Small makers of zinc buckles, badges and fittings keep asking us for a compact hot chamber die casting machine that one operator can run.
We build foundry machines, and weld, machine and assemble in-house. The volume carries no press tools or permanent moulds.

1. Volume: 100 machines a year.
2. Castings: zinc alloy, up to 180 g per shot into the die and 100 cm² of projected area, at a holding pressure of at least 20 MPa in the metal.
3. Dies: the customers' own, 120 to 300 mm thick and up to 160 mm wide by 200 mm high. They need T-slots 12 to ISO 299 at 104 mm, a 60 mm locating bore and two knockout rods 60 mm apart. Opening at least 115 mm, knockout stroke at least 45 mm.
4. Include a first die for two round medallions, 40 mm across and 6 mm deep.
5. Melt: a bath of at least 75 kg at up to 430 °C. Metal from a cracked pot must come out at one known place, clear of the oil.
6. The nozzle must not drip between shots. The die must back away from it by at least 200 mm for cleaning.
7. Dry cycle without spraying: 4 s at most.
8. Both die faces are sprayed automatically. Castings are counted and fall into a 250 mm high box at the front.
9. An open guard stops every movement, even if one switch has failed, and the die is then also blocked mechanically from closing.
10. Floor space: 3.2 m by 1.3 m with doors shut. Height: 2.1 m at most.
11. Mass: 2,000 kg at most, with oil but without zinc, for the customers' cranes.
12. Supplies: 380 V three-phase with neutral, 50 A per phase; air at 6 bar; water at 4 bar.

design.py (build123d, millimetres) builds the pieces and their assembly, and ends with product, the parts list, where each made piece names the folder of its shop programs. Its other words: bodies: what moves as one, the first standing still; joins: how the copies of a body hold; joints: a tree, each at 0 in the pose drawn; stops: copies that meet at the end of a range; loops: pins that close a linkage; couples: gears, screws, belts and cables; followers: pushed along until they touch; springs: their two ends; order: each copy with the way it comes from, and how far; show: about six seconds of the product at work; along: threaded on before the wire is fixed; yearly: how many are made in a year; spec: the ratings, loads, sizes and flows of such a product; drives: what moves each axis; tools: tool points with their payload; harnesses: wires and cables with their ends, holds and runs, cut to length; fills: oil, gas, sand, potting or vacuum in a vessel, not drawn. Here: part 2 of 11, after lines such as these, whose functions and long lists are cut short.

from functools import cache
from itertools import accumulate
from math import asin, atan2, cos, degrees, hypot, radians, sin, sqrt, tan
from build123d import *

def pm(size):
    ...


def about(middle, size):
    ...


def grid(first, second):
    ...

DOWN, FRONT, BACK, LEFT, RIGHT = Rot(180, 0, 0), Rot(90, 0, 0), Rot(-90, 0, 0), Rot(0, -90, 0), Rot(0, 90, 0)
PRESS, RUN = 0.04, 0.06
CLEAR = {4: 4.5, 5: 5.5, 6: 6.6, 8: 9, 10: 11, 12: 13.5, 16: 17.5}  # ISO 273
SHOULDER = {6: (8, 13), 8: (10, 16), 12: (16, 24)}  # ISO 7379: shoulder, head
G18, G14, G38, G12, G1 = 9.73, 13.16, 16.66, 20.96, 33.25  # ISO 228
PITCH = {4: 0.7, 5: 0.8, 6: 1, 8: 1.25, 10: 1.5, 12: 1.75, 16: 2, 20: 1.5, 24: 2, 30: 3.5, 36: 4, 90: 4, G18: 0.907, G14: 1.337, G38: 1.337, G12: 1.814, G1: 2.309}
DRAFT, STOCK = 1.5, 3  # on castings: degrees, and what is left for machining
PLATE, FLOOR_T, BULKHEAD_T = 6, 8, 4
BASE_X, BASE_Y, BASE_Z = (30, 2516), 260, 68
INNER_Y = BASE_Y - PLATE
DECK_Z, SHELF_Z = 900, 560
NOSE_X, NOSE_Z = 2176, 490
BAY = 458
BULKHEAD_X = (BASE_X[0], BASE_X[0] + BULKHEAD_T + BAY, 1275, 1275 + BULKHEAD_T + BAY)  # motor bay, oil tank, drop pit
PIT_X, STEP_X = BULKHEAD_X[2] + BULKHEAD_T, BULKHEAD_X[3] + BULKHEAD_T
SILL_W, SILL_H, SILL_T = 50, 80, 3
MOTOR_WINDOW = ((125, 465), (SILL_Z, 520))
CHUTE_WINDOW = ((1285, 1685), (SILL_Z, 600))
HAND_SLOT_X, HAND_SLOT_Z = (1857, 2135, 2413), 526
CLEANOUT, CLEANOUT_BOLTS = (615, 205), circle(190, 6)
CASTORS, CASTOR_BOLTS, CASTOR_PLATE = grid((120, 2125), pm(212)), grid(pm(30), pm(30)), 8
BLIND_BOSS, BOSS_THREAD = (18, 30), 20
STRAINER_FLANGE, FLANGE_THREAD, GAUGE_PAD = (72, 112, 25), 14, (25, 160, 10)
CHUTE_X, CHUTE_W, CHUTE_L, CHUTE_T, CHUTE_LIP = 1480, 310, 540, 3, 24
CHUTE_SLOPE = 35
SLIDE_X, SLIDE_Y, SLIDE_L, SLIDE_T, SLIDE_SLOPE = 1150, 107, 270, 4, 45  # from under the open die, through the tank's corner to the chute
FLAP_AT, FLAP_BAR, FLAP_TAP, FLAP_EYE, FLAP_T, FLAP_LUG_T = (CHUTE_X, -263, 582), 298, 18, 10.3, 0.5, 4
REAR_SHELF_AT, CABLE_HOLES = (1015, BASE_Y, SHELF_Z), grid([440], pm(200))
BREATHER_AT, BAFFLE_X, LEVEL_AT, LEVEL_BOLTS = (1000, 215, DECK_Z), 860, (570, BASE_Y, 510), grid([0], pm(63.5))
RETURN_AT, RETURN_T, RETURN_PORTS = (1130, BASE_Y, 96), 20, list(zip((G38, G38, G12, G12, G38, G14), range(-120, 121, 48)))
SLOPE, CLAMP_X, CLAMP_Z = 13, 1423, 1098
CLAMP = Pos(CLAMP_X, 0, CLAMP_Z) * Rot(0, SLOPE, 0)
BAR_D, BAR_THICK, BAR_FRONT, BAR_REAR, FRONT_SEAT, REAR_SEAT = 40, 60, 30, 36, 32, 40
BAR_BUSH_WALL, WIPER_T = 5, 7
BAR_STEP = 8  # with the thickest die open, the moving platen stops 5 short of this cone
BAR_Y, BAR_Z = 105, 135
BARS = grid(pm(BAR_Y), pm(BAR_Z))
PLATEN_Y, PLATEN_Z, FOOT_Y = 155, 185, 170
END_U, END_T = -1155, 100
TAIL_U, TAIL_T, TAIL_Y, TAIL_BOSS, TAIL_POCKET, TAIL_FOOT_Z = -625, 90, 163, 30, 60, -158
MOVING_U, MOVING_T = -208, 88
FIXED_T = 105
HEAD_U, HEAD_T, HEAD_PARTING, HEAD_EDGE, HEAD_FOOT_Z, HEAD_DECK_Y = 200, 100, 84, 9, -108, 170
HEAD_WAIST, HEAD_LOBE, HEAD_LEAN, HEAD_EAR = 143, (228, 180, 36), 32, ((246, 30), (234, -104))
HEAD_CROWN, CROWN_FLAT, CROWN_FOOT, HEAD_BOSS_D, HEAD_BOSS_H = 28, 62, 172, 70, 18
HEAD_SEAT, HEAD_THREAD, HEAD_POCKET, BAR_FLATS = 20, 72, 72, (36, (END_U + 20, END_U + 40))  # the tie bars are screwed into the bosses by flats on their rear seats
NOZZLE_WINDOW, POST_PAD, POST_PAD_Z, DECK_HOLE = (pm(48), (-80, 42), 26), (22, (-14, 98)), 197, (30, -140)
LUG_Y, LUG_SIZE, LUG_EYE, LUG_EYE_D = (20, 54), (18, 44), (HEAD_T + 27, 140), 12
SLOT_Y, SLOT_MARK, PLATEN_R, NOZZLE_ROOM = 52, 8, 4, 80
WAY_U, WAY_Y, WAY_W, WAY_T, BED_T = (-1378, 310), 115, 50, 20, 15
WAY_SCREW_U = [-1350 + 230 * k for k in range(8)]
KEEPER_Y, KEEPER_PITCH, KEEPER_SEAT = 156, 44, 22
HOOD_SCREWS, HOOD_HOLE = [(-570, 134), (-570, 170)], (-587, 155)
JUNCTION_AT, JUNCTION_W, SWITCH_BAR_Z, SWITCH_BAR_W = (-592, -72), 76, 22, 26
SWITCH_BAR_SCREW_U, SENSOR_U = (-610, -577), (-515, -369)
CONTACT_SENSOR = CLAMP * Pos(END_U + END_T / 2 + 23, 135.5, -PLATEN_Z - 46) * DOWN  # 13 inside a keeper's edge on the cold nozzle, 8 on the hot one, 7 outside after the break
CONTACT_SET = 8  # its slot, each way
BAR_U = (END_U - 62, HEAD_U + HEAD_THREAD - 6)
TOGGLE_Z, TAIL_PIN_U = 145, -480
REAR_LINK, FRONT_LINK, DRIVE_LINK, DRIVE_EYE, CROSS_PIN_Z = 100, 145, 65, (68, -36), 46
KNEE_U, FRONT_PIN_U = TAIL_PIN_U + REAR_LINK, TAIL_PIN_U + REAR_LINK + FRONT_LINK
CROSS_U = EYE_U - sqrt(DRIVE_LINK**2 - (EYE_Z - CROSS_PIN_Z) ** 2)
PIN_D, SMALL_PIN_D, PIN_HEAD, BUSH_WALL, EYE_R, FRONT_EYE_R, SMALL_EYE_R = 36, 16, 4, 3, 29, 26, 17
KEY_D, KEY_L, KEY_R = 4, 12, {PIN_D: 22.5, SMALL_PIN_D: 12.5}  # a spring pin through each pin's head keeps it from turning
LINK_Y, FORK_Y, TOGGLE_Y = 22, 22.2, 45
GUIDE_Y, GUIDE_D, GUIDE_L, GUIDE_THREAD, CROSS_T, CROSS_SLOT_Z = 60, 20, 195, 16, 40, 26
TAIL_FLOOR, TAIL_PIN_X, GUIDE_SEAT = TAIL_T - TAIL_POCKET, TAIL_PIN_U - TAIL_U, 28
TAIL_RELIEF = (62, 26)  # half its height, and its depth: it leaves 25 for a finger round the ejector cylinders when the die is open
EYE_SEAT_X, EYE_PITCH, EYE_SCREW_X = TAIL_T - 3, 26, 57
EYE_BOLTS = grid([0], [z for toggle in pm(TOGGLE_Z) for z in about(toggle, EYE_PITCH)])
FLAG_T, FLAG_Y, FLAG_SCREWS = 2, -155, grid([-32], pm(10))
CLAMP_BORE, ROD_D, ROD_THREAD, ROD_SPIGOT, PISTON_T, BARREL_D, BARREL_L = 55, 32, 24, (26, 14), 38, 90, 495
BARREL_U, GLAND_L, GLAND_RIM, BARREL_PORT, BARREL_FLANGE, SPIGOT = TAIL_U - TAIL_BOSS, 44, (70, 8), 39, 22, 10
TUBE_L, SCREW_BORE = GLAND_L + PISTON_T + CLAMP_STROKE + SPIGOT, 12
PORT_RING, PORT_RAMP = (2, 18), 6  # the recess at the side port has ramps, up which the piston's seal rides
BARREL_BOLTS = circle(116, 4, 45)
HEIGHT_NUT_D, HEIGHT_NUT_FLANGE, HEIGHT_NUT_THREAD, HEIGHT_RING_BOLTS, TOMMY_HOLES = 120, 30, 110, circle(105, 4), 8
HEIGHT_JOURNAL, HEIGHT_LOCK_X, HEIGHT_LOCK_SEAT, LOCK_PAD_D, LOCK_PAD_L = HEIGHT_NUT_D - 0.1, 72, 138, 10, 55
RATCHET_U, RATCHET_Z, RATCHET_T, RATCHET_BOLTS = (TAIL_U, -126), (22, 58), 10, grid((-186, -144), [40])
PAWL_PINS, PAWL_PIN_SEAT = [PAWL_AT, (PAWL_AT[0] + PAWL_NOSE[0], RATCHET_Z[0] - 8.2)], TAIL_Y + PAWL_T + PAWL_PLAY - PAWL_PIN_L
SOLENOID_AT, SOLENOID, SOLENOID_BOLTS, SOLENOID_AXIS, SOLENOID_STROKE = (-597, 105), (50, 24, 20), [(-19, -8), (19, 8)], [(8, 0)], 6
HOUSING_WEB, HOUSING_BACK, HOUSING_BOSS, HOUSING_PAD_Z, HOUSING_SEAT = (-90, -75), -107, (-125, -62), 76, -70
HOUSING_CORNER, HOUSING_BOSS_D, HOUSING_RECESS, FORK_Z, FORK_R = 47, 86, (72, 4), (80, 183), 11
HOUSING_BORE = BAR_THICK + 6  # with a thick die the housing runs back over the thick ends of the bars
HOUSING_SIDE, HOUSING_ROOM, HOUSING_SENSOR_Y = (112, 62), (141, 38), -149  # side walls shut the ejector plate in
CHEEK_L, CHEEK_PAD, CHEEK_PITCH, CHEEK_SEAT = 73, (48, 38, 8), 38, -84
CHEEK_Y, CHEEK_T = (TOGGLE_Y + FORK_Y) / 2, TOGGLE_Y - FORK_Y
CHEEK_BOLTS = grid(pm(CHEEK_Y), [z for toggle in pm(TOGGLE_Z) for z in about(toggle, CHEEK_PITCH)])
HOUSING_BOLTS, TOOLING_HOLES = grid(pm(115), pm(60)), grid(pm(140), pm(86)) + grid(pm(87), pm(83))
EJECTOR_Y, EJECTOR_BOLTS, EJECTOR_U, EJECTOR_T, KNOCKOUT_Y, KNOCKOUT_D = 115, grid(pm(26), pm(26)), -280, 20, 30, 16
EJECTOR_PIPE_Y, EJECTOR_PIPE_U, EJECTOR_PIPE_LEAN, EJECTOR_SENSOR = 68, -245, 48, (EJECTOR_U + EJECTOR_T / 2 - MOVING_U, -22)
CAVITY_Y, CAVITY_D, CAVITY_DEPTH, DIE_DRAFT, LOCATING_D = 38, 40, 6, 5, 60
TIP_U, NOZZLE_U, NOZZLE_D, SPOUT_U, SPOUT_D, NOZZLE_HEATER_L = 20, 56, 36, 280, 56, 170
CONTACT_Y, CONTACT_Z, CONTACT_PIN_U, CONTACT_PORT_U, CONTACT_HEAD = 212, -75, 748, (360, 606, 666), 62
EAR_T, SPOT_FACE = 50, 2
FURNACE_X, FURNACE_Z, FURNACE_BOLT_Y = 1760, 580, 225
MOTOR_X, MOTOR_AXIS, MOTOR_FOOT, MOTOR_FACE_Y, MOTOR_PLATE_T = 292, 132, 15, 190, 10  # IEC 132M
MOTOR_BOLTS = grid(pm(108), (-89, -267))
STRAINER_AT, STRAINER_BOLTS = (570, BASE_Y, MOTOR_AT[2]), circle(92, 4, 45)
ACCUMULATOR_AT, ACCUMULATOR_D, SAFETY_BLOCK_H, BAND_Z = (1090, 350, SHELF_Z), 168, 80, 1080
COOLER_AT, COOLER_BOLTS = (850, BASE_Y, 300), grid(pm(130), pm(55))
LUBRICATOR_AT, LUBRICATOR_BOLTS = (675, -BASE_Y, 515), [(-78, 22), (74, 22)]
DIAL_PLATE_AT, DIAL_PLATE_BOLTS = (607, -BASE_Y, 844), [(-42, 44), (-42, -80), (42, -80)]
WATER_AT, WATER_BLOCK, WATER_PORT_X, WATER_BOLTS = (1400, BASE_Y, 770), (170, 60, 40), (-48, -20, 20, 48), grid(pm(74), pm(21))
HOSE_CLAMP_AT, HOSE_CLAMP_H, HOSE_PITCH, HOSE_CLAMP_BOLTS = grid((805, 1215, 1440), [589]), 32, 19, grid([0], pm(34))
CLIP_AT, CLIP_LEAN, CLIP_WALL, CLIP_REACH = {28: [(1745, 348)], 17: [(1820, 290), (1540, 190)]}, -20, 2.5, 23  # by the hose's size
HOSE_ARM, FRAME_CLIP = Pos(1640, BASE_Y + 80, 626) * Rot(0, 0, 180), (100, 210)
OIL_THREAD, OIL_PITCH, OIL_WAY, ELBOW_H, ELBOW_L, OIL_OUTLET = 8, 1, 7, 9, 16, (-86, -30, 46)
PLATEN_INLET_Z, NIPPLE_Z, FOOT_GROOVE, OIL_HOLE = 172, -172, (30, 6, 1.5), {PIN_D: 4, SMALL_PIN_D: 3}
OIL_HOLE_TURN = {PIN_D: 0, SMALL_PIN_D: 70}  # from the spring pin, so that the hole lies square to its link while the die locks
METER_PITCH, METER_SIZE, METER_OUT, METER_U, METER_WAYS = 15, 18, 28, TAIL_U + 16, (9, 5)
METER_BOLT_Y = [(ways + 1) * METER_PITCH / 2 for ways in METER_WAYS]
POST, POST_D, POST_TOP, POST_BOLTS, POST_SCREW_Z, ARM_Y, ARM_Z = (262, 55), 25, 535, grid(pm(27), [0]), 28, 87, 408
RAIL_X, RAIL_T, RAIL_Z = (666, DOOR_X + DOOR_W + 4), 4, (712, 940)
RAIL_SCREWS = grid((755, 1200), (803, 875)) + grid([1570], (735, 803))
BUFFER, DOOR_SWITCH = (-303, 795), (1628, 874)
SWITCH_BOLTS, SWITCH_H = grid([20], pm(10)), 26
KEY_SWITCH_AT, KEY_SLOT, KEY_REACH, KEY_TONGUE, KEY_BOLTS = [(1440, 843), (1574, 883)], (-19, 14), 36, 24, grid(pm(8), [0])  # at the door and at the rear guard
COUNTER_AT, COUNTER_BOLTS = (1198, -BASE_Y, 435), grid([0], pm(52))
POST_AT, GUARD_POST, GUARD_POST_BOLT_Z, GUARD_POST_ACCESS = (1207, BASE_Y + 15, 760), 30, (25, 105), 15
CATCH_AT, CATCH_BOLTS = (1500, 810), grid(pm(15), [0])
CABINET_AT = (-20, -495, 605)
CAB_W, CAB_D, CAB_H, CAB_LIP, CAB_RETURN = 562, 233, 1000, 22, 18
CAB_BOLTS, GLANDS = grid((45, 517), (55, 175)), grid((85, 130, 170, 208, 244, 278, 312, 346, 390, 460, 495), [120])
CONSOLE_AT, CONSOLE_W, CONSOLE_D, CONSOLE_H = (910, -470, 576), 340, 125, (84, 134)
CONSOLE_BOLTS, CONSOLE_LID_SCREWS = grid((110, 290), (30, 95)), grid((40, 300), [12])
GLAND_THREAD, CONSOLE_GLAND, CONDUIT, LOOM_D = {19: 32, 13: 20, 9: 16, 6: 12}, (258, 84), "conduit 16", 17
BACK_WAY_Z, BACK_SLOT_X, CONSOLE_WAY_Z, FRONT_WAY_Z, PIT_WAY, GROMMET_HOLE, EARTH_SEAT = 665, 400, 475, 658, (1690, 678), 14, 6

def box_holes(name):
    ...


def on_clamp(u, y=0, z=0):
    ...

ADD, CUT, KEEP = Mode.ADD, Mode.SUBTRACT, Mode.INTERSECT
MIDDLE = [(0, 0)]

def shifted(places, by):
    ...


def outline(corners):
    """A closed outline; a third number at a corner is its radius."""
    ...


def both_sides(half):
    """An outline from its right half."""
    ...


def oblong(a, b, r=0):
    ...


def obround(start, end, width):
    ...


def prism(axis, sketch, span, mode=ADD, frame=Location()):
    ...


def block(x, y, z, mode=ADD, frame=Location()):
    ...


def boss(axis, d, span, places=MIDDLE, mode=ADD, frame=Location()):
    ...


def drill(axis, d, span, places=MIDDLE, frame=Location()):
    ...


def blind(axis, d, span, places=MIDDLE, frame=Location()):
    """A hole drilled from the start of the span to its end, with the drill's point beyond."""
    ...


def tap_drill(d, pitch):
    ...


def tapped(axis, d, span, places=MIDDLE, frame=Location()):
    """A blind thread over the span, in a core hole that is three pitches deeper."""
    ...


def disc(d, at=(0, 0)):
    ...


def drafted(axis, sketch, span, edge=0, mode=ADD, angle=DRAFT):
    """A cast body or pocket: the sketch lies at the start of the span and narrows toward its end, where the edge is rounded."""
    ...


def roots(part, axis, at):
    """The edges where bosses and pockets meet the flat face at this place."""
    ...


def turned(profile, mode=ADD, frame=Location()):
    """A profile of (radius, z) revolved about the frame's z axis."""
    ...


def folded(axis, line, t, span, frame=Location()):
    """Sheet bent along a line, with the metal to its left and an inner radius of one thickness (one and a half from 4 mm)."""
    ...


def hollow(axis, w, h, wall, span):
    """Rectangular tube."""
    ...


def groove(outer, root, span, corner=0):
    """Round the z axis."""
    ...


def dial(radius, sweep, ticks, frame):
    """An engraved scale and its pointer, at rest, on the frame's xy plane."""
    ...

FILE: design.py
@cache
def sleeve(bore, outside, length):
    with BuildPart() as part:
        boss("z", outside, (0, length))
        drill("z", bore, (0, length))
    return part.part


@cache
def flat(x, y, z):
    with BuildPart() as part:
        block(x, y, z)
    return part.part


# ---------------------------------------------------------------- Base
FRONT_HOLES = shifted(CLEANOUT_BOLTS, CLEANOUT) + RAIL_SCREWS
SWITCH_HOLES = [bolt for at in (DOOR_SWITCH, KEY_SWITCH_AT[0]) for bolt in shifted(SWITCH_BOLTS, at)]
BACK_SCREWS = shifted(COOLER_BOLTS, COOLER_AT) + shifted(grid([0], GUARD_POST_BOLT_Z), POST_AT)
BACK_HOLES = BACK_SCREWS + shifted(STRAINER_BOLTS, STRAINER_AT)
FRONT_BOSSES = FRONT_HOLES + shifted(COUNTER_BOLTS, COUNTER_AT) + shifted(LUBRICATOR_BOLTS, LUBRICATOR_AT)
BACK_BOSSES = BACK_SCREWS + [bolt for at in HOSE_CLAMP_AT if at[0] < PIT_X for bolt in shifted(HOSE_CLAMP_BOLTS, at)]


def base_side():
    through = (0, PLATE)
    prism("y", outline([(BASE_X[0], BASE_Z), (NOSE_X, BASE_Z), (BASE_X[1], NOSE_Z), (BASE_X[1], SHELF_Z), (STEP_X, SHELF_Z), (STEP_X, DECK_Z), (BASE_X[0], DECK_Z)]), through)
    prism("y", oblong(*MOTOR_WINDOW, 4), through, CUT)
    for x in HAND_SLOT_X:
        prism("y", obround((x - 22, HAND_SLOT_Z), (x + 22, HAND_SLOT_Z), 42), through, CUT)


def make_base_front():
    through = (0, PLATE)
    with BuildPart() as part:
        base_side()
        prism("y", oblong(*CHUTE_WINDOW, 4), through, CUT)
        drill("y", 150, through, [CLEANOUT])
        drill("y", CLEAR[8], through, FRONT_HOLES)
        drill("y", 6, through, shifted(LUBRICATOR_BOLTS, LUBRICATOR_AT) + shifted(DIAL_PLATE_BOLTS, DIAL_PLATE_AT))
        drill("y", 5, through, shifted(COUNTER_BOLTS, COUNTER_AT))
        drill("y", CLEAR[6], through, SWITCH_HOLES)  # into the drop pit, for the tips of the door switches' screws
        drill("y", 24, through, shifted(MIDDLE, DIAL_PLATE_AT))
        drill("y", GROMMET_HOLE, through, [PIT_WAY])
    return part.part


def make_base_back():
    with BuildPart() as part:
        base_side()
        drill("y", CLEAR[8], (0, PLATE), BACK_HOLES)
        drill("y", 66, (0, PLATE), shifted(MIDDLE, STRAINER_AT))
        drill("y", CLEAR[10], (0, PLATE), shifted(LEVEL_BOLTS, LEVEL_AT))
        drill("y", 18, (0, PLATE), shifted([(x, 0) for _, x in RETURN_PORTS], RETURN_AT))
        drill("y", 6, (0, PLATE), shifted(WATER_BOLTS, WATER_AT) + [bolt for at in HOSE_CLAMP_AT for bolt in shifted(HOSE_CLAMP_BOLTS, at)] + sum(CLIP_AT.values(), []))
        drill("y", 5, (0, PLATE), box_holes("valves") + box_holes("furnace") + shifted(CATCH_BOLTS, CATCH_AT))
        drill("y", 4, (0, PLATE), shifted(SWITCH_BOLTS, KEY_SWITCH_AT[1]))
        drill("y", GROMMET_HOLE, (0, PLATE), [PIT_WAY])
        prism("y", oblong(about(BACK_SLOT_X, 110), about(BACK_WAY_Z, 84), 15), (0, PLATE), CUT)
        prism("y", obround(*shifted(grid(WATER_PORT_X[::3], [0]), WATER_AT), 28), (0, PLATE), CUT)
    return part.part


def make_base_floor():
    with BuildPart() as part:
        folded("y", [(BASE_X[0], 0), (NOSE_X, 0), (BASE_X[1], NOSE_Z - BASE_Z), (BASE_X[1], SHELF_Z - PLATE - BASE_Z)], FLOOR_T, pm(INNER_Y))
        drill("z", 8, (0, FLOOR_T), [hole for castor in CASTORS for hole in shifted(CASTOR_BOLTS, castor)])
    return part.part


def make_bulkhead():
    return flat((0, BULKHEAD_T), pm(INNER_Y), (0, DECK_Z - BASE_Z - FLOOR_T - PLATE))


def make_tank_wall():
    sill = DECK_Z - (PIT_X - SLIDE_X) * tan(radians(SLIDE_SLOPE)) - BASE_Z - FLOOR_T
    with BuildPart() as part:
        add(make_bulkhead())
        prism("x", oblong(pm(SLIDE_Y), (sill, DECK_Z), 2.5 * SLIDE_T), (0, BULKHEAD_T), CUT)
    return part.part


def make_drop_slide():  # seal-welded into the deck and the tank's wall
    with BuildPart() as part:
        folded("x", [(-SLIDE_Y, 100), (-SLIDE_Y, 0), (SLIDE_Y, 0), (SLIDE_Y, 100)], SLIDE_T, (-6, SLIDE_L))
        prism("y", outline([(-6, 0), (-6, 20), (90, 100), (104, 100), (164, 40), (SLIDE_L, 40), (SLIDE_L, 0)]), pm(SLIDE_Y), KEEP)
    return part.part


def make_tank_baffle():  # leads the returning oil round by the front wall
    return flat((0, BULKHEAD_T), (-120, INNER_Y), (0, 340))


def make_return_boss():
    with BuildPart() as part:
        block(pm(RETURN_PORTS[-1][1] + 20), pm(20), (0, RETURN_T))
        for d, x in RETURN_PORTS:
            drill("z", d, (0, RETURN_T), [(x, 0)])
    return part.part


def make_blind_boss():  # seal-welded behind the M8 holes in the walls, and over each M5 and M6 thread that the oil could reach
    with BuildPart() as part:
        boss("z", BLIND_BOSS[0], (0, BLIND_BOSS[1]))
        tapped("z", 8, (0, BOSS_THREAD))
    return part.part


def make_strainer_flange():  # seal-welded inside the tank, it keeps the wall flat under the strainer's gasket
    with BuildPart() as part:
        add(sleeve(*STRAINER_FLANGE))
        tapped("z", 8, (0, FLANGE_THREAD), STRAINER_BOLTS)
    return part.part


def make_gauge_pad():  # inside each tank, for its level gauge's two bolts
    width, length, t = GAUGE_PAD
    with BuildPart() as part:
        block(pm(width / 2), pm(length / 2), (0, t))
        drill("z", 10, (0, t), LEVEL_BOLTS)
    return part.part


def make_filler_socket():
    with BuildPart() as part:
        boss("z", 48, (0, 20))
        chamfer(part.edges().filter_by(GeomType.CIRCLE), 1)
        drill("z", G1, (0, 20))
    return part.part


def make_deck():
    with BuildPart() as part:
        block((BASE_X[0], PIT_X), pm(INNER_Y), (-PLATE, 0))
        drill("z", 34, (-PLATE, 0), [BREATHER_AT[:2]])
        drill("z", 64, (-PLATE, 0), CABLE_HOLES)
        prism("z", oblong((SLIDE_X, STEP_X), pm(SLIDE_Y), 2.5 * SLIDE_T), (-PLATE, 0), CUT)
    return part.part


def make_furnace_shelf():
    with BuildPart() as part:
        block((0, BASE_X[1] - STEP_X), pm(INNER_Y), (-PLATE, 0))
        drill("z", CLEAR[10], (-PLATE, 0), grid([x - STEP_X for x in HAND_SLOT_X[::2]], pm(FURNACE_BOLT_Y)))
    return part.part


@cache
def make_sill():
    with BuildPart() as part:
        hollow("x", SILL_W, SILL_H, SILL_T, (0, BAY))
    return part.part


def bed_plate(stock=0):
    corner = on_clamp(0, 0, stock - PLATEN_Z - WAY_T)
    left, right = BASE_X[0] + PLATE, BULKHEAD_X[3]
    top = [(x, corner.Z + (corner.X - x) * tan(radians(SLOPE)) - DECK_Z) for x in (right, left)]
    with BuildPart() as part:
        prism("y", outline([(left, 0), (PIT_X, 0), (PIT_X, -180), (right, -180), *top]), pm(BED_T / 2))
        prism("y", obround((280, 90), (440, 90), 100), pm(BED_T / 2), CUT)  # for hoses and slings
    return part.part


@cache
def make_bed_side():
    with BuildPart() as part:
        add(bed_plate())
        tapped("z", 8, (-PLATEN_Z - WAY_T, -PLATEN_Z - WAY_T - 18), grid(WAY_SCREW_U, [0]), Pos(0, 0, -DECK_Z) * CLAMP)
    return part.part


def make_hose_arm():  # carries the shot cylinder's feed hose
    with BuildPart() as part:
        prism("z", both_sides([(14, -CLIP_REACH - 11, 6), (24, HOSE_ARM.position.Y - BASE_Y)]), (-PLATE, 0))
        drill("z", 6, (-PLATE, 0))
    return part.part


def make_sensor_lug():
    root = CONTACT_SENSOR.position.Y - WAY_Y - BED_T / 2
    with BuildPart() as part:
        prism("z", both_sides([(14 + CONTACT_SET, -12.5, 4), (20 + CONTACT_SET, root)]), (-PLATE, 0))
        prism("z", obround(*grid(pm(CONTACT_SET), [0]), 12.5), (-PLATE, 0), CUT)
    return part.part


@cache
def make_anchor_foot():
    with BuildPart() as part:
        folded("y", [(-50, 85), (-50, 0), (50, 0), (50, 85)], 8, (-80, 0))
        prism("x", outline([(-80, 22), (-8, 85), (-80, 85)]), pm(50), CUT)
        drill("z", 18, (0, 8), [(0, -42)])
    return part.part


@cache
def make_castor():
    with BuildPart() as part:
        prism("z", oblong(pm(40), pm(40), 6), (-CASTOR_PLATE, 0))
        boss("z", 54, (-16, 0))
        prism("y", outline([(-18, -14), (20, -14), (50, -40), (44, -54), (28, -54)]), pm(16))
        boss("y", 54, pm(22), [(40, 27 - BASE_Z)])
        drill("z", CLEAR[8], (-CASTOR_PLATE, 0), CASTOR_BOLTS)
    return part.part


def make_cleanout_cover():
    with BuildPart() as part:
        boss("z", 230, (0, PLATE))
        drill("z", CLEAR[8], (0, PLATE), CLEANOUT_BOLTS)
    return part.part


def make_cleanout_gasket():
    with BuildPart() as part:
        add(sleeve(150, 226, 2))
        drill("z", CLEAR[8], (0, 2), CLEANOUT_BOLTS)
    return part.part


def make_motor_plate():
    with BuildPart() as part:
        block(pm(135), pm(INNER_Y - 24), (0, MOTOR_PLATE_T))
        drill("z", 10, (0, MOTOR_PLATE_T), shifted(MOTOR_BOLTS, (0, MOTOR_FACE_Y)))
    return part.part


def make_cabinet_shelf():
    t, skirt, depth = PLATE, -45, -BASE_Y - CABINET_AT[1]
    with BuildPart() as part:
        folded("y", [(CAB_W, skirt), (CAB_W, 0), (0, 0), (0, skirt)], t, (2.5 * t, depth))
        folded("x", [(depth, 0), (0, 0), (0, skirt)], t, (2.5 * t, CAB_W - 2.5 * t))
        drill("z", 6, (-t, 0), CAB_BOLTS)
        prism("z", obround(GLANDS[0], GLANDS[-1], 50), (-t, 0), CUT)
    return part.part


def make_rear_shelf():
    with BuildPart() as part:
        folded("y", [(185, -160), (185, 0), (-185, 0), (-185, -160)], PLATE, (0, 220))
        prism("x", outline([(30, -160), (220, -160), (220, -40)]), pm(185), CUT)
        drill("z", CLEAR[8], (-PLATE, 0), grid(about(ACCUMULATOR_AT[0] - REAR_SHELF_AT[0], 80), [ACCUMULATOR_AT[1] - BASE_Y]))
    return part.part


def make_console_bracket():
    t = 4
    with BuildPart() as part:
        folded("y", [(320, -40), (320, 0), (80, 0), (80, -40)], t, (15, -BASE_Y - CONSOLE_AT[1]))
        prism("x", outline([(15, -12), (15, -40), (90, -40)]), (80, 320), CUT)
        drill("z", CLEAR[4], (-t, 0), CONSOLE_BOLTS)
        drill("z", 46, (-t, 0), [CONSOLE_GLAND])
    return part.part


def make_chute():
    half, lip = CHUTE_W / 2, Vector(0, -CHUTE_LIP).rotate(Axis.Z, -CHUTE_SLOPE)
    with BuildPart() as part:
        folded("y", [(-half, 45), (-half, 0), (half, 0), (half, 45)], CHUTE_T, (2 * CHUTE_T, CHUTE_L))
        prism("x", outline([(0, 20), (40, 45), (0, 45)]), pm(half), CUT)
        folded("x", [(lip.X, lip.Y), (0, 0), (CHUTE_L, 0)], CHUTE_T, pm(half - 2 * CHUTE_T))
    return part.part


def make_cross_bar():  # two carry the chute; one on edge stiffens the furnace under the thrust lugs
    return flat(pm(BAY / 2), pm(20), (-10, 0))


def make_chute_flap():
    return flat(pm(145), (-6 - FLAP_T, -6), (-238, 4))


def make_flap_bar():
    with BuildPart() as part:
        block(pm(FLAP_BAR / 2), pm(6), pm(6))
        for end in pm(1):
            drill("x", 8, (end * (FLAP_BAR / 2 - FLAP_TAP), end * FLAP_BAR / 2))
    return part.part


@cache
def make_flap_lug():
    top, wall = CHUTE_WINDOW[1][1] - FLAP_AT[2], -BASE_Y - FLAP_AT[1]
    with BuildPart() as part:
        prism("x", outline([(-10, -10, 4), (10, -10, 4), (10, top), (wall, top), (wall, top + 40), (-10, top + 15)]), pm(FLAP_LUG_T / 2))
        drill("x", FLAP_EYE, pm(FLAP_LUG_T / 2))
    return part.part


def make_dial_plate():
    with BuildPart() as part:
        prism("z", oblong(pm(55), pm(96), 3), (0, RAIL_T))
        drill("z", G12, (0, RAIL_T))
        drill("z", CLEAR[6], (0, RAIL_T), DIAL_PLATE_BOLTS)
    return part.part


def make_oil_dial():
    with BuildPart() as part:
        turned([(0, -14), (G12 / 2, -14), (G12 / 2, 0), (44, 0), (44, 16, 3), (35, 16), (35, 11), (8, 11), (8, 15), (0, 15)])
        dial(33, 270, 11, Pos(0, 0, 11))
    return part.part


@cache
def make_slideway():
    holes = grid(WAY_SCREW_U, [0])
    with BuildPart() as part:
        block(WAY_U, pm(WAY_W / 2), (-WAY_T, 0))
        drill("z", CLEAR[8], (-WAY_T, 0), holes)
        drill("z", 15, (-10, 0), holes)
    return part.part


# ---------------------------------------------------------------- Clamp
def keeper_holes(thickness):
    tapped("z", 10, (-PLATEN_Z, -PLATEN_Z + 16), grid(about(thickness / 2, KEEPER_PITCH), pm(KEEPER_Y)))


def foot_grooves(thickness):
    """Oil grooves across the two slideways."""
    length, width, depth = FOOT_GROOVE
    for y in pm(WAY_Y):
        prism("z", obround(*grid([thickness / 2], about(y, length)), width), (-PLATEN_Z, depth - PLATEN_Z), CUT)


def greased_feet(thickness):
    foot_grooves(thickness)
    blind("z", 5, (-PLATEN_Z, NIPPLE_Z + 4), grid([thickness / 2], pm(WAY_Y + 12)))
    for side in pm(1):
        blind("y", OIL_WAY, (side * FOOT_Y, side * (WAY_Y + 8)), [(thickness / 2, NIPPLE_Z)])
        drill("y", OIL_THREAD, (side * FOOT_Y, side * (FOOT_Y - 9)), [(thickness / 2, NIPPLE_Z)])


def t_slot(y):
    """Section of a T-slot 12 (ISO 299), as depth and y."""
    half = [(0, 6), (12, 6), (12, 10), (20.5, 10)]
    return [(depth, y + side * width) for side in pm(1) for depth, width in half[::side]]


def platen(thickness, die_face):
    """A die platen with two T-slots, which go on as grooves over its top."""
    prism("x", oblong(pm(PLATEN_Y), pm(PLATEN_Z), PLATEN_R), (0, thickness))
    for y in pm(SLOT_Y):
        prism("z", outline([(abs(die_face - depth), width) for depth, width in t_slot(y)]), pm(PLATEN_Z), CUT)
        block((0, thickness), about(y, SLOT_MARK), (PLATEN_Z - SLOT_MARK, PLATEN_Z), CUT)


def end_plate_casting():
    foot, sole, middle = FOOT_Y + 2 * STOCK, -PLATEN_Z - 2 * STOCK, END_T / 2
    with BuildPart() as part:
        for face in (-STOCK, END_T + STOCK):
            drafted("x", both_sides([(foot, sole, 9), (foot, -158, 10), (141, -150, 12), (141, 179, 34), (62, 179, 30), (35, 161, 40)]), (middle, face), 7)
        for face in (-STOCK, END_T + STOCK):
            for d, at in [(HEIGHT_NUT_D, (0, 0))] + [(REAR_SEAT, bar) for bar in BARS]:
                drafted("x", disc(d - 2 * STOCK, at), (face, middle), mode=CUT, angle=2)
        for side in pm(1):  # pockets in the back
            drafted("x", oblong((side * 82, side * 120), pm(88), 16), (-STOCK, middle - 8), 8, CUT, 3)
            drafted("x", oblong(pm(62), (side * 84, side * 122), 16), (-STOCK, middle - 8), 8, CUT, 3)
    return part.part


def make_end_plate():
    with BuildPart() as part:
        add(end_plate_casting())
        block((0, END_T), pm(FOOT_Y), pm(PLATEN_Z), KEEP)
        drill("x", REAR_SEAT, (0, END_T), BARS)
        drill("x", HEIGHT_NUT_D, (0, END_T))
        for y, z in BARS:  # set screws keep the bars from turning
            drill("y", 10, (y, 2 * y), [(END_T / 2, z)])
        keeper_holes(END_T)
        greased_feet(END_T)
        tapped("z", 12, (161, 141), [(END_T / 2, 0)])  # for an eye bolt
        for d, y in ((24, HEIGHT_LOCK_SEAT), (12, HEIGHT_LOCK_SEAT - 28), (tap_drill(12, PITCH[12]), 0)):  # for the height nut's lock
            drill("y", d, (y, FOOT_Y), [(HEIGHT_LOCK_X, 0)])
    return part.part


def tail_platen_casting():
    side, top, (relief, relief_depth) = TAIL_Y + 2 * STOCK, PLATEN_Z + 2 * STOCK, TAIL_RELIEF
    with BuildPart() as part:
        for face in (0, TAIL_T):
            drafted("x", both_sides([(FOOT_Y + 2 * STOCK, -top, 6), (FOOT_Y + 2 * STOCK, TAIL_FOOT_Z + 6, 6), (side, TAIL_FOOT_Z + 14, 6), (side, top, 22)]), (TAIL_FLOOR, face))
        drafted("x", disc(160), (0, -TAIL_BOSS - STOCK), 3)
        drafted("x", oblong(pm(86), pm(97), 24), (TAIL_T, TAIL_FLOOR + 2), 4, CUT, 2)  # room for the crosshead
        fillet(roots(part, "x", 0) + roots(part, "x", TAIL_T), 5)
        drafted("x", oblong(pm(2 * TAIL_Y), pm(relief), 20), (TAIL_T, TAIL_T - relief_depth), 12, CUT, 2)
        for bar, face in grid(BARS, (0, TAIL_T)):
            drafted("x", disc(BAR_THICK + 2 * (BAR_BUSH_WALL - STOCK), bar), (face, TAIL_FLOOR), mode=CUT)
        for way in pm(1):  # pockets behind the toggle eyes
            drafted("x", oblong(pm(46), (way * 112, way * 170), 16), (0, TAIL_FLOOR - 1), 8, CUT, 3)
    return part.part


def make_tail_platen():
    galleries = grid([TAIL_T / 2], pm(BAR_Y))
    with BuildPart() as part:
        add(tail_platen_casting())
        prism("x", both_sides([(FOOT_Y, -PLATEN_Z), (FOOT_Y, TAIL_FOOT_Z), (TAIL_Y, TAIL_FOOT_Z), (TAIL_Y, PLATEN_Z)]), (-TAIL_BOSS, TAIL_T), KEEP)
        for side in pm(1):
            prism("x", oblong(pm(LINK_Y + 11), about(side * TOGGLE_Z, 2 * EYE_R + RUN), 10), (EYE_SEAT_X, TAIL_T), CUT)  # locates a toggle eye
            tapped("y", 6, (side * TAIL_Y, side * (TAIL_Y - 12)), shifted(HOOD_SCREWS, (-TAIL_U, 0)))
        drill("x", CLEAR[12], (0, TAIL_T), EYE_BOLTS)
        drill("x", 20, (0, EYE_SCREW_X), EYE_BOLTS)
        drill("x", BAR_THICK + 2 * BAR_BUSH_WALL, (0, TAIL_T), BARS)
        drill("x", ROD_D + 4, (-TAIL_BOSS, TAIL_T))
        drill("x", GLAND_RIM[0], (-TAIL_BOSS, GLAND_RIM[1] - TAIL_BOSS))
        tapped("x", 12, (-TAIL_BOSS, 2), BARREL_BOLTS)
        drill("x", GUIDE_SEAT, (TAIL_FLOOR, TAIL_T), grid(pm(GUIDE_Y), [0]))
        tapped("x", GUIDE_THREAD, (TAIL_FLOOR, TAIL_FLOOR - 28), grid(pm(GUIDE_Y), [0]))
        tapped("y", 6, (-TAIL_Y, 21 - TAIL_Y), grid([u - TAIL_U for u in SWITCH_BAR_SCREW_U], [SWITCH_BAR_Z]))
        tapped("y", 5, (-TAIL_Y, 12 - TAIL_Y), grid([JUNCTION_AT[0] - TAIL_U], about(JUNCTION_AT[1], 128)))
        drill("y", SHOULDER[12][0], (PAWL_PIN_SEAT, TAIL_Y), shifted(PAWL_PINS, (-TAIL_U, 0)))
        tapped("y", 12, (PAWL_PIN_SEAT, PAWL_PIN_SEAT - 20), shifted(PAWL_PINS, (-TAIL_U, 0)))
        tapped("y", 4, (TAIL_Y, TAIL_Y - 12), shifted(SOLENOID_BOLTS, (SOLENOID_AT[0] - TAIL_U, SOLENOID_AT[1])))
        keeper_holes(TAIL_T)
        drill("z", OIL_WAY, pm(PLATEN_Z), galleries)  # oil runs down past both bushes to the slideway
        drill("z", OIL_THREAD, (PLATEN_Z - 9, PLATEN_Z), galleries)
        foot_grooves(TAIL_T)
        for side, y in zip((1, -1), METER_BOLT_Y):
            tapped("z", 5, (side * PLATEN_Z, side * (PLATEN_Z - 12)), grid([METER_U - TAIL_U], pm(y)))
        tapped("z", 12, (PLATEN_Z, PLATEN_Z - 22), grid([TAIL_T - 22], pm(40)))  # for eye bolts
    return part.part


@cache
def make_toggle_eye():  # unbolts from the tail platen, so that its pin comes out between the bars with the links
    foot = EYE_SEAT_X - TAIL_PIN_X
    with BuildPart() as part:
        block((foot, 0), pm(LINK_Y), pm(EYE_R))
        boss("y", 2 * EYE_R, pm(LINK_Y))
        drill("y", PIN_D + 2 * BUSH_WALL, pm(LINK_Y))
        tapped("x", 12, (foot, foot + 24), grid([0], pm(EYE_PITCH / 2)))
    return part.part


@cache
def make_fork_cheek():  # bears on the moving platen, and unbolts from the link housing with its pin
    through, front = pm(CHEEK_T / 2), MOVING_U - FRONT_PIN_U
    with BuildPart() as part:
        prism("y", oblong((front - CHEEK_L, front), pm(EYE_R), 1), through)
        drill("y", PIN_D, through)
        drill("y", KEY_D, through, [(0, KEY_R[PIN_D])])
        tapped("x", 8, (front - CHEEK_L, front - CHEEK_L + 18), grid([0], pm(CHEEK_PITCH / 2)))
    return part.part


def make_moving_platen():
    galleries = pm(BAR_Y)
    with BuildPart() as part:
        platen(MOVING_T, MOVING_T)
        drill("x", BAR_D + 2 * BAR_BUSH_WALL, (0, MOVING_T), BARS)
        drill("x", KNOCKOUT_D + 1, (0, MOVING_T), grid(pm(KNOCKOUT_Y), [0]))
        tapped("x", 12, (0, 24), HOUSING_BOLTS)
        tapped("y", 12, (PLATEN_Y, PLATEN_Y - 33), shifted(RATCHET_BOLTS, (-MOVING_U, 0)))
        blind("z", OIL_WAY - 1, (-PLATEN_Z, PLATEN_INLET_Z + 4), grid([MOVING_T / 2], galleries))  # oil runs down past both bushes to the slideway
        blind("x", OIL_WAY, (0, MOVING_T / 2 + 4), grid(galleries, [PLATEN_INLET_Z]))
        drill("x", OIL_THREAD, (0, 9), grid(galleries, [PLATEN_INLET_Z]))
        foot_grooves(MOVING_T)
    return part.part


def make_fixed_platen():
    with BuildPart() as part:
        platen(FIXED_T, 0)
        for y in pm(SLOT_Y):
            block((FIXED_T - SLOT_MARK, FIXED_T), about(y, SLOT_MARK), pm(PLATEN_Z), CUT)
        drill("x", FRONT_SEAT, (0, FIXED_T), BARS)
        drill("x", LOCATING_D, (0, FIXED_T))
        drill("x", NOZZLE_ROOM, (TIP_U + 6, FIXED_T))
    return part.part

def head_plate_face(front):
    """The half toward the furnace: crowned, with a blended boss over the end of each tie bar."""
    crown, r, top = HEAD_T + HEAD_CROWN, HEAD_BOSS_D / 2, HEAD_T + HEAD_BOSS_H
    with BuildPart() as bosses:
        for y, z in BARS:
            turned([(0, HEAD_T - 6), (r + 3, HEAD_T - 6), (r - 3, top, 7), (r - 13, top, 9), (r - 20, top - 3, 9), (0, top - 3)], frame=Pos(0, y, z) * RIGHT)
    with BuildPart() as part:
        turned([(0, 0), (2 * FOOT_Y, 0), (2 * FOOT_Y, HEAD_T + SPOT_FACE), (CROWN_FOOT, HEAD_T + SPOT_FACE, 250), (CROWN_FLAT, crown, 400), (0, crown)], frame=RIGHT)
        add(bosses.part)
        fillet(part.edges(Select.NEW), 6)
        drafted("x", front, (HEAD_PARTING, crown + 1), mode=KEEP)
        skin = part.faces().filter_by(lambda wall: wall.bounding_box().min.X > HEAD_PARTING + 1)
        walls = (part.faces() - skin).edges()
        fillet([edge for edge in skin.edges() if edge in walls], HEAD_EDGE)
    return part.part


@cache
def head_plate_casting():
    foot, sole, crown, ear_back = FOOT_Y + 2 * STOCK, -PLATEN_Z - 2 * STOCK, HEAD_T + HEAD_CROWN, HEAD_T - EAR_T
    (ear_y, ear_z), (heel_y, heel_z), (lobe_y, lobe_z, _), lean = *HEAD_EAR, HEAD_LOBE, tan(radians(HEAD_LEAN))
    front = both_sides([(foot, sole, 14), (foot, heel_z, 6), (heel_y, heel_z, 11), (ear_y, ear_z, 11), (lobe_y - (lobe_z - ear_z) * lean, ear_z, 22), HEAD_LOBE])
    waist = [(2 * FOOT_Y, -145, 20), (foot + 30, -145, 20), (HEAD_WAIST, -85, 30), (HEAD_WAIST, 58, 50), (ear_y, 158, 20), (2 * FOOT_Y, 158, 20)]
    with BuildPart() as pad:  # for the sprayer's post
        for end in (POST_PAD[0], HEAD_T + 4):
            drafted("x", oblong(POST_PAD[1], (BAR_Z + 10, POST_PAD_Z + 5), 9), (HEAD_PARTING, end), 5)
    with BuildPart() as deck:
        for end in (-STOCK, HEAD_T - 2):
            drafted("x", oblong(pm(HEAD_DECK_Y), (BAR_Z, PLATEN_Z + 5), 5), (HEAD_PARTING, end), 2)
        add(pad.part)
        fillet(deck.edges(Select.NEW), 3)
    with BuildPart() as part:
        drafted("x", front, (HEAD_PARTING, -STOCK), HEAD_EDGE - 1)
        for side in pm(1):  # the waist behind the ears
            drafted("x", outline([(side * y, z, r) for y, z, r in waist]), (-STOCK - 1, ear_back), HEAD_EDGE, CUT)
        add(head_plate_face(front))
        for y in LUG_Y:  # a fork for the lifting shackle
            drafted("x", oblong(about(y, LUG_SIZE[0]), about(LUG_EYE[1], LUG_SIZE[1]), 8.5), (HEAD_T, LUG_EYE[0] + 16), 6, angle=3)
            fillet(part.edges(Select.NEW), 3)
        add(deck.part)
        for end in (-STOCK, crown + 1):
            drafted("x", oblong(*NOZZLE_WINDOW), (HEAD_PARTING, end), mode=CUT, angle=-DRAFT)
        for side in pm(1):  # pockets in the back
            drafted("x", oblong((side * 68, side * 126), pm(92), 20), (-STOCK, HEAD_POCKET), 10, CUT, 3)
            drafted("x", disc(52, (side * 164, 142)), (-STOCK, HEAD_POCKET), 10, CUT, 3)
        for span in ((64, 156), (-160, -102)):
            drafted("x", oblong(pm(54), span, 20), (-STOCK, HEAD_POCKET), 10, CUT, 3)
        for bar in BARS:  # the seats are cored
            drafted("x", disc(24, bar), (-STOCK, 45), 4, CUT, 1.5)
    return part.part


def make_head_plate():
    rods, through = grid(pm(CONTACT_Y), [CONTACT_Z]), (0, 2 * HEAD_T)
    with BuildPart() as part:
        add(head_plate_casting())
        block(through, pm(2 * FOOT_Y), (-PLATEN_Z, POST_PAD_Z), KEEP)
        for side in pm(1):
            block(through, (side * FOOT_Y, side * 2 * FOOT_Y), (-PLATEN_Z, HEAD_FOOT_Z), CUT)
        drill("x", FRONT_SEAT, (0, HEAD_SEAT), BARS)
        tapped("x", BAR_FRONT, (0, HEAD_THREAD), BARS)
        drill("x", CLEAR[16], through, rods)
        for span in ((0, HEAD_T - EAR_T + SPOT_FACE), (HEAD_T, 2 * HEAD_T)):
            drill("x", 36, span, rods)
        tapped("z", 8, (POST_PAD_Z, POST_PAD_Z - 18), shifted(POST_BOLTS, (POST[0] - HEAD_U, POST[1])))
        tapped("z", 8, (PLATEN_Z + 5, PLATEN_Z - 12), [DECK_HOLE])
        drill("y", LUG_EYE_D, (LUG_Y[0] - LUG_SIZE[0], LUG_Y[1] + LUG_SIZE[0]), [LUG_EYE])
        keeper_holes(HEAD_T)
        greased_feet(HEAD_T)
    return part.part


@cache
def make_keeper():
    lip = WAY_Y + WAY_W / 2 + 0.1 - KEEPER_Y
    with BuildPart() as part:
        prism("x", outline([(14, 0), (lip, 0), (lip, -WAY_T - 0.1), (lip - 12, -WAY_T - 0.1), (lip - 12, -32), (14, -32)]), pm(36))
        drill("z", CLEAR[10], (-32, 0), grid(pm(KEEPER_PITCH / 2), [0]))
        drill("z", 18, (-32, -KEEPER_SEAT), grid(pm(KEEPER_PITCH / 2), [0]))
    return part.part


def tie_bar_profile():
    (rear, front), shoulder, step, seat = BAR_U, END_U + END_T, TAIL_U + TAIL_T + 4, HEAD_U + HEAD_SEAT
    thick, thin, rear_seat, front_seat = ((d - RUN) / 2 for d in (BAR_THICK, BAR_D, REAR_SEAT, FRONT_SEAT))
    return [(BAR_REAR / 2 - 3, rear), (BAR_REAR / 2, rear + 3), (BAR_REAR / 2, END_U + 10), (rear_seat, END_U + 15), (rear_seat, shoulder), (thick, shoulder), (thick, step), (thin, step + BAR_STEP),
            (thin, -2), (thin - 0.6, 0), (front_seat, 0), (front_seat, seat - 9), (BAR_FRONT / 2, seat - 6), (BAR_FRONT / 2, front - 2.5), (BAR_FRONT / 2 - 2.5, front)]


@cache
def make_tie_bar():
    with BuildPart() as part:
        turned([(0, BAR_U[0]), *tie_bar_profile(), (0, BAR_U[1])])
        for side in pm(1):
            block((side * BAR_FLATS[0] / 2, side * REAR_SEAT), pm(REAR_SEAT), BAR_FLATS[1], CUT)
    return part.part


@cache
def make_bar_spacer():
    with BuildPart() as part:
        add(sleeve(FRONT_SEAT + 0.5, BAR_D + 2, HEAD_U - FIXED_T))
        chamfer(part.edges().filter_by(GeomType.CIRCLE), 0.5)
    return part.part


@cache
def bush(bore, wall, length, fed_from_outside=False, oil_groove=6):
    """A press-fit bush with lead-ins and an oil groove; its bore is larger by what it closes when pressed in."""
    tight = PRESS if bore < BAR_D else 1.5 * PRESS
    inner, outer, middle = (bore + tight) / 2, (bore + tight) / 2 + wall, about(length / 2, oil_groove)
    with BuildPart() as part:
        turned([(inner + 0.5, 0), (outer - 0.5, 0), (outer, 2), (outer, length - 2), (outer - 0.5, length), (inner + 0.5, length), (inner, length - 1), (inner, 1)])
        drill("z", bore + 2, middle)
        if fed_from_outside:
            groove(2 * outer, bore + 2 * wall - 3, middle)
            drill("x", 3, pm(outer), [(0, length / 2)])
    return part.part


def make_tail_bush():
    return bush(BAR_THICK, BAR_BUSH_WALL, TAIL_T - 2 * WIPER_T, True)


def make_platen_bush():
    return bush(BAR_D, BAR_BUSH_WALL, MOVING_T - 2 * WIPER_T, True)


def make_link_bush():
    return bush(PIN_D, BUSH_WALL, 2 * LINK_Y, oil_groove=3)


def make_drive_bush():
    return bush(SMALL_PIN_D, BUSH_WALL, 2 * LINK_Y)


def make_guide_bush():
    return bush(GUIDE_D, BUSH_WALL, CROSS_T)


def key_holes(x, z):
    """Under the pins' heads: in front above, and behind below."""
    for side in pm(1):
        blind("y", KEY_D, (side * TOGGLE_Y, side * (TOGGLE_Y - 10)), [(x, -side * z)])


def link_housing_casting():
    parting = HOUSING_WEB[1]
    rim = [(BAR_Y + HOUSING_CORNER, BAR_Z + HOUSING_CORNER, HOUSING_CORNER), (68, BAR_Z + HOUSING_CORNER, 12), (52, 200, 16)]
    with BuildPart() as part:
        drafted("x", both_sides([(y, -z, r) for y, z, r in rim[::-1]] + rim), (parting, HOUSING_BACK), 3)
        drafted("x", oblong(pm(78), pm(97), 14), (HOUSING_BACK, parting), mode=CUT, angle=2)
        for bar in BARS:
            for end in HOUSING_BOSS:
                drafted("x", disc(HOUSING_BOSS_D, bar), (parting, end), 4)
            for end in HOUSING_BOSS:
                drafted("x", disc(HOUSING_BORE - 2 * STOCK, bar), (end, parting), mode=CUT)
        for z in pm(TOGGLE_Z):  # pads for the fork cheeks
            drafted("x", oblong(pm(CHEEK_PAD[0]), about(z, 2 * CHEEK_PAD[1]), 6), (parting, parting + CHEEK_PAD[2]))
        for bolt in HOUSING_BOLTS:
            drafted("x", disc(42, bolt), (parting, STOCK), angle=3)
        fillet([edge for face in (parting, HOUSING_BACK) for edge in roots(part, "x", face) if edge.is_interior], 3.5)
        with BuildPart():
            for side in pm(1):
                drafted("x", oblong((side * HOUSING_SIDE[0], side * (BAR_Y + HOUSING_CORNER)), pm(HOUSING_SIDE[1]), 18), (parting, STOCK))
            drafted("x", oblong(pm(HOUSING_ROOM[0]), pm(HOUSING_ROOM[1]), 10), (STOCK, parting), 2, CUT)
    return part.part


def make_link_housing():
    """Bridges the ejector plate, from the toggles to the back of the moving platen."""
    with BuildPart() as part:
        add(link_housing_casting())
        block((0, STOCK), pm(PLATEN_Y), pm(PLATEN_Z), CUT)
        block((HOUSING_BACK, HOUSING_WEB[0]), pm(PLATEN_Y), pm(HOUSING_PAD_Z), CUT)
        for side in pm(1):
            prism("x", oblong(pm(FORK_Y), (side * FORK_Z[0], side * FORK_Z[1]), FORK_R), (HOUSING_BACK, 0), CUT)
            block((-CHEEK_L, 0), pm(CHEEK_PAD[0] + 5), about(side * TOGGLE_Z, 2 * EYE_R + RUN), CUT)
            tapped("x", 8, (HOUSING_WEB[0], HOUSING_WEB[1] + 2), shifted(EJECTOR_BOLTS, (side * EJECTOR_Y, 0)))
        drill("x", HOUSING_BORE, HOUSING_BOSS, BARS)
        drill("x", HOUSING_RECESS[0], (HOUSING_BOSS[1] - HOUSING_RECESS[1], HOUSING_BOSS[1]), BARS)
        drill("x", 28, HOUSING_WEB, grid(pm(EJECTOR_Y), [0]))
        drill("x", CLEAR[12], (HOUSING_WEB[0], 0), HOUSING_BOLTS)
        drill("x", 20, (HOUSING_WEB[0], HOUSING_SEAT), HOUSING_BOLTS)
        drill("x", CLEAR[8], (HOUSING_BACK, -CHEEK_L), CHEEK_BOLTS)
        drill("x", 14, (HOUSING_BACK, CHEEK_SEAT), CHEEK_BOLTS)
        drill("x", CLEAR[6], (HOUSING_BACK, HOUSING_WEB[1]), TOOLING_HOLES)
        drill("y", 12, (-PLATEN_Y, 5 - HOUSING_ROOM[0]), [EJECTOR_SENSOR])
        drill("y", 24, (-PLATEN_Y, HOUSING_SENSOR_Y), [EJECTOR_SENSOR])
    return part.part


@cache
def make_rear_link():
    through = pm(CHEEK_T / 2)
    with BuildPart() as part:
        prism("y", obround((0, 0), (REAR_LINK, 0), 2 * EYE_R), through)
        prism("y", obround((DRIVE_EYE[0], 0), DRIVE_EYE, 2 * SMALL_EYE_R), through)
        fillet(part.edges().filter_by(Axis.Y).filter_by(lambda e: abs(e.center().Z + EYE_R) < 0.1 and 1 < e.center().X < REAR_LINK - 1), 6)
        drill("y", PIN_D, through, [(0, 0), (REAR_LINK, 0)])
        drill("y", SMALL_PIN_D, through, [DRIVE_EYE])
        drill("y", KEY_D, through, grid((0, REAR_LINK), [KEY_R[PIN_D]]) + [(DRIVE_EYE[0], DRIVE_EYE[1] + KEY_R[SMALL_PIN_D])])
    return part.part


@cache
def plain_link(length, eye, pin):
    with BuildPart() as part:
        prism("y", obround((0, 0), (length, 0), 2 * eye), pm(LINK_Y))
        drill("y", pin + 2 * BUSH_WALL, pm(LINK_Y), [(0, 0), (length, 0)])
    return part.part


def make_front_link():
    return plain_link(FRONT_LINK, FRONT_EYE_R, PIN_D)


def make_drive_link():
    return plain_link(DRIVE_LINK, SMALL_EYE_R, SMALL_PIN_D)


@cache
def headed_pin(d):
    """Oil comes in at the head and leaves in the middle of the bush, on the pin's neutral axis."""
    end, r, head = TOGGLE_Y, (d - RUN) / 2, KEY_R[d] + KEY_D
    with BuildPart() as part:
        turned([(0, -end), (r - 0.8, -end), (r, 2 - end), (r, end), (head, end), (head, end + PIN_HEAD - 0.5), (head - 0.5, end + PIN_HEAD), (0, end + PIN_HEAD)])
        groove(d + 4, d - 1.2, (end - 3, end), 0.5)
        tapped("z", 8, (-end, 15 - end))
        blind("z", OIL_WAY, (end + PIN_HEAD, -2))
        drill("z", OIL_THREAD, (end + PIN_HEAD, end + PIN_HEAD - 9))
        drill("y", OIL_HOLE[d], pm(d), frame=Rot(0, 0, OIL_HOLE_TURN[d]))
    return part.part


def keyed_pin(d):
    with BuildPart() as part:
        add(headed_pin(d))
        drill("z", KEY_D, (TOGGLE_Y, TOGGLE_Y + PIN_HEAD), [(0, KEY_R[d])])
    return part.part


def make_spring_pin():  # ISO 8752
    with BuildPart() as part:
        add(sleeve(KEY_D - 1.6, KEY_D, KEY_L))
        block((0, KEY_D), pm(0.2), (0, KEY_L), CUT)
    return part.part


def make_toggle_pin():
    return keyed_pin(PIN_D)


def make_drive_pin():
    return keyed_pin(SMALL_PIN_D)


def make_pin_cap():
    return sleeve(CLEAR[8], 34, 4)


def make_toggle_cap():
    return sleeve(CLEAR[8], PIN_D + 8, 4)


def crosshead_blank():
    """Its outline along the rod."""
    with BuildPart() as part:
        top = CROSS_PIN_Z + CROSS_T / 2
        prism("x", both_sides([(TOGGLE_Y, -top), (TOGGLE_Y, -20, 9), (GUIDE_Y, -20), (GUIDE_Y, 20), (TOGGLE_Y, 20, 9), (TOGGLE_Y, top)]), pm(CROSS_T / 2))
        boss("x", 40, pm(CROSS_T / 2), grid(pm(GUIDE_Y), [0]))
    return part.part


def make_crosshead():
    through = pm(CROSS_T / 2)
    with BuildPart() as part:
        add(crosshead_blank())
        prism("y", obround((0, -CROSS_PIN_Z), (0, CROSS_PIN_Z), CROSS_T), pm(2 * GUIDE_Y), KEEP)
        for side in pm(1):
            block(through, pm(FORK_Y), (side * CROSS_SLOT_Z, side * 2 * CROSS_PIN_Z), CUT)
        drill("y", SMALL_PIN_D, pm(TOGGLE_Y), grid([0], pm(CROSS_PIN_Z)))
        key_holes(0, CROSS_PIN_Z + KEY_R[SMALL_PIN_D])
        drill("z", 6, (0, CROSS_SLOT_Z))  # for the screw that locks the rod
        drill("x", GUIDE_D + 2 * BUSH_WALL, through, grid(pm(GUIDE_Y), [0]))
        drill("x", ROD_THREAD, through)
        tapped("x", 5, (CROSS_T / 2, CROSS_T / 2 - 10), FLAG_SCREWS)
    return part.part


def make_switch_flag():  # shows both ends of the crosshead's stroke to the clamp sensors
    tip = SENSOR_U[1] - CROSS_U - CROSS_T / 2 + 3
    with BuildPart() as part:
        folded("z", [(0, -22), (0, FLAG_Y), (tip, FLAG_Y)], FLAG_T, (-19, SWITCH_BAR_Z + 8))
        prism("x", outline([(0, -19), (-76, -19), (-80, -7), (FLAG_Y, -7), (FLAG_Y, -20), (0, -20)]), (0, tip), CUT)
        prism("x", outline([(0, 19), (-76, 19), (-80, 7), (FLAG_Y, 7), (FLAG_Y, 40), (0, 40)]), (0, tip - 12), CUT)
        drill("x", GUIDE_D + 4, (0, FLAG_T), [(-GUIDE_Y, 0)])
        drill("x", CLEAR[5], (0, FLAG_T), FLAG_SCREWS)
    return part.part


def threaded_end(d, span):
    """A stud from its shoulder to its tip, with a relief and a chamfer."""
    way, r, depth = 1 if span[1] > span[0] else -1, d / 2, 0.75 * PITCH[d]
    relief = span[0] + way * 2 * PITCH[d]
    turned([(0, span[0]), (r, span[0]), (r, span[1] - way * depth), (r - depth, span[1]), (0, span[1])])
    groove(d, d - 2 * depth, (span[0], relief), 0.5)


@cache
def make_guide_rod():
    r = (GUIDE_D - RUN) / 2
    with BuildPart() as part:
        turned([(0, 0), (r, 0), (r, GUIDE_L - 3), (r - 1, GUIDE_L), (0, GUIDE_L)])
        threaded_end(GUIDE_THREAD, (0, -24))
        drill("x", 5, pm(GUIDE_D), [(0, GUIDE_L - 7)])  # for a tommy bar
    return part.part


def barrel_blank():
    """Before the ramps of its port recess are cut."""
    r, outer, neck = CLAMP_BORE / 2, BARREL_D / 2, BARREL_D / 2 - 3
    with BuildPart() as part:
        turned([(r + 1.2, 0), (68, 0), (69, 1), (69, BARREL_FLANGE - 1), (68, BARREL_FLANGE), (outer, BARREL_FLANGE, 2), (outer, 165), (neck, 170),
                (neck, TUBE_L - 4), (neck - 4, TUBE_L), (r, TUBE_L), (r, 4)])
        drill("z", CLAMP_BORE + 2 * PORT_RING[0], about(BARREL_PORT, PORT_RING[1]))
        drill("y", G38, (0, outer), [(0, BARREL_PORT)])
        drill("y", 28, (outer - SPOT_FACE, outer), [(0, BARREL_PORT)])
        drill("z", CLEAR[12], (0, BARREL_FLANGE), BARREL_BOLTS)
    return part.part
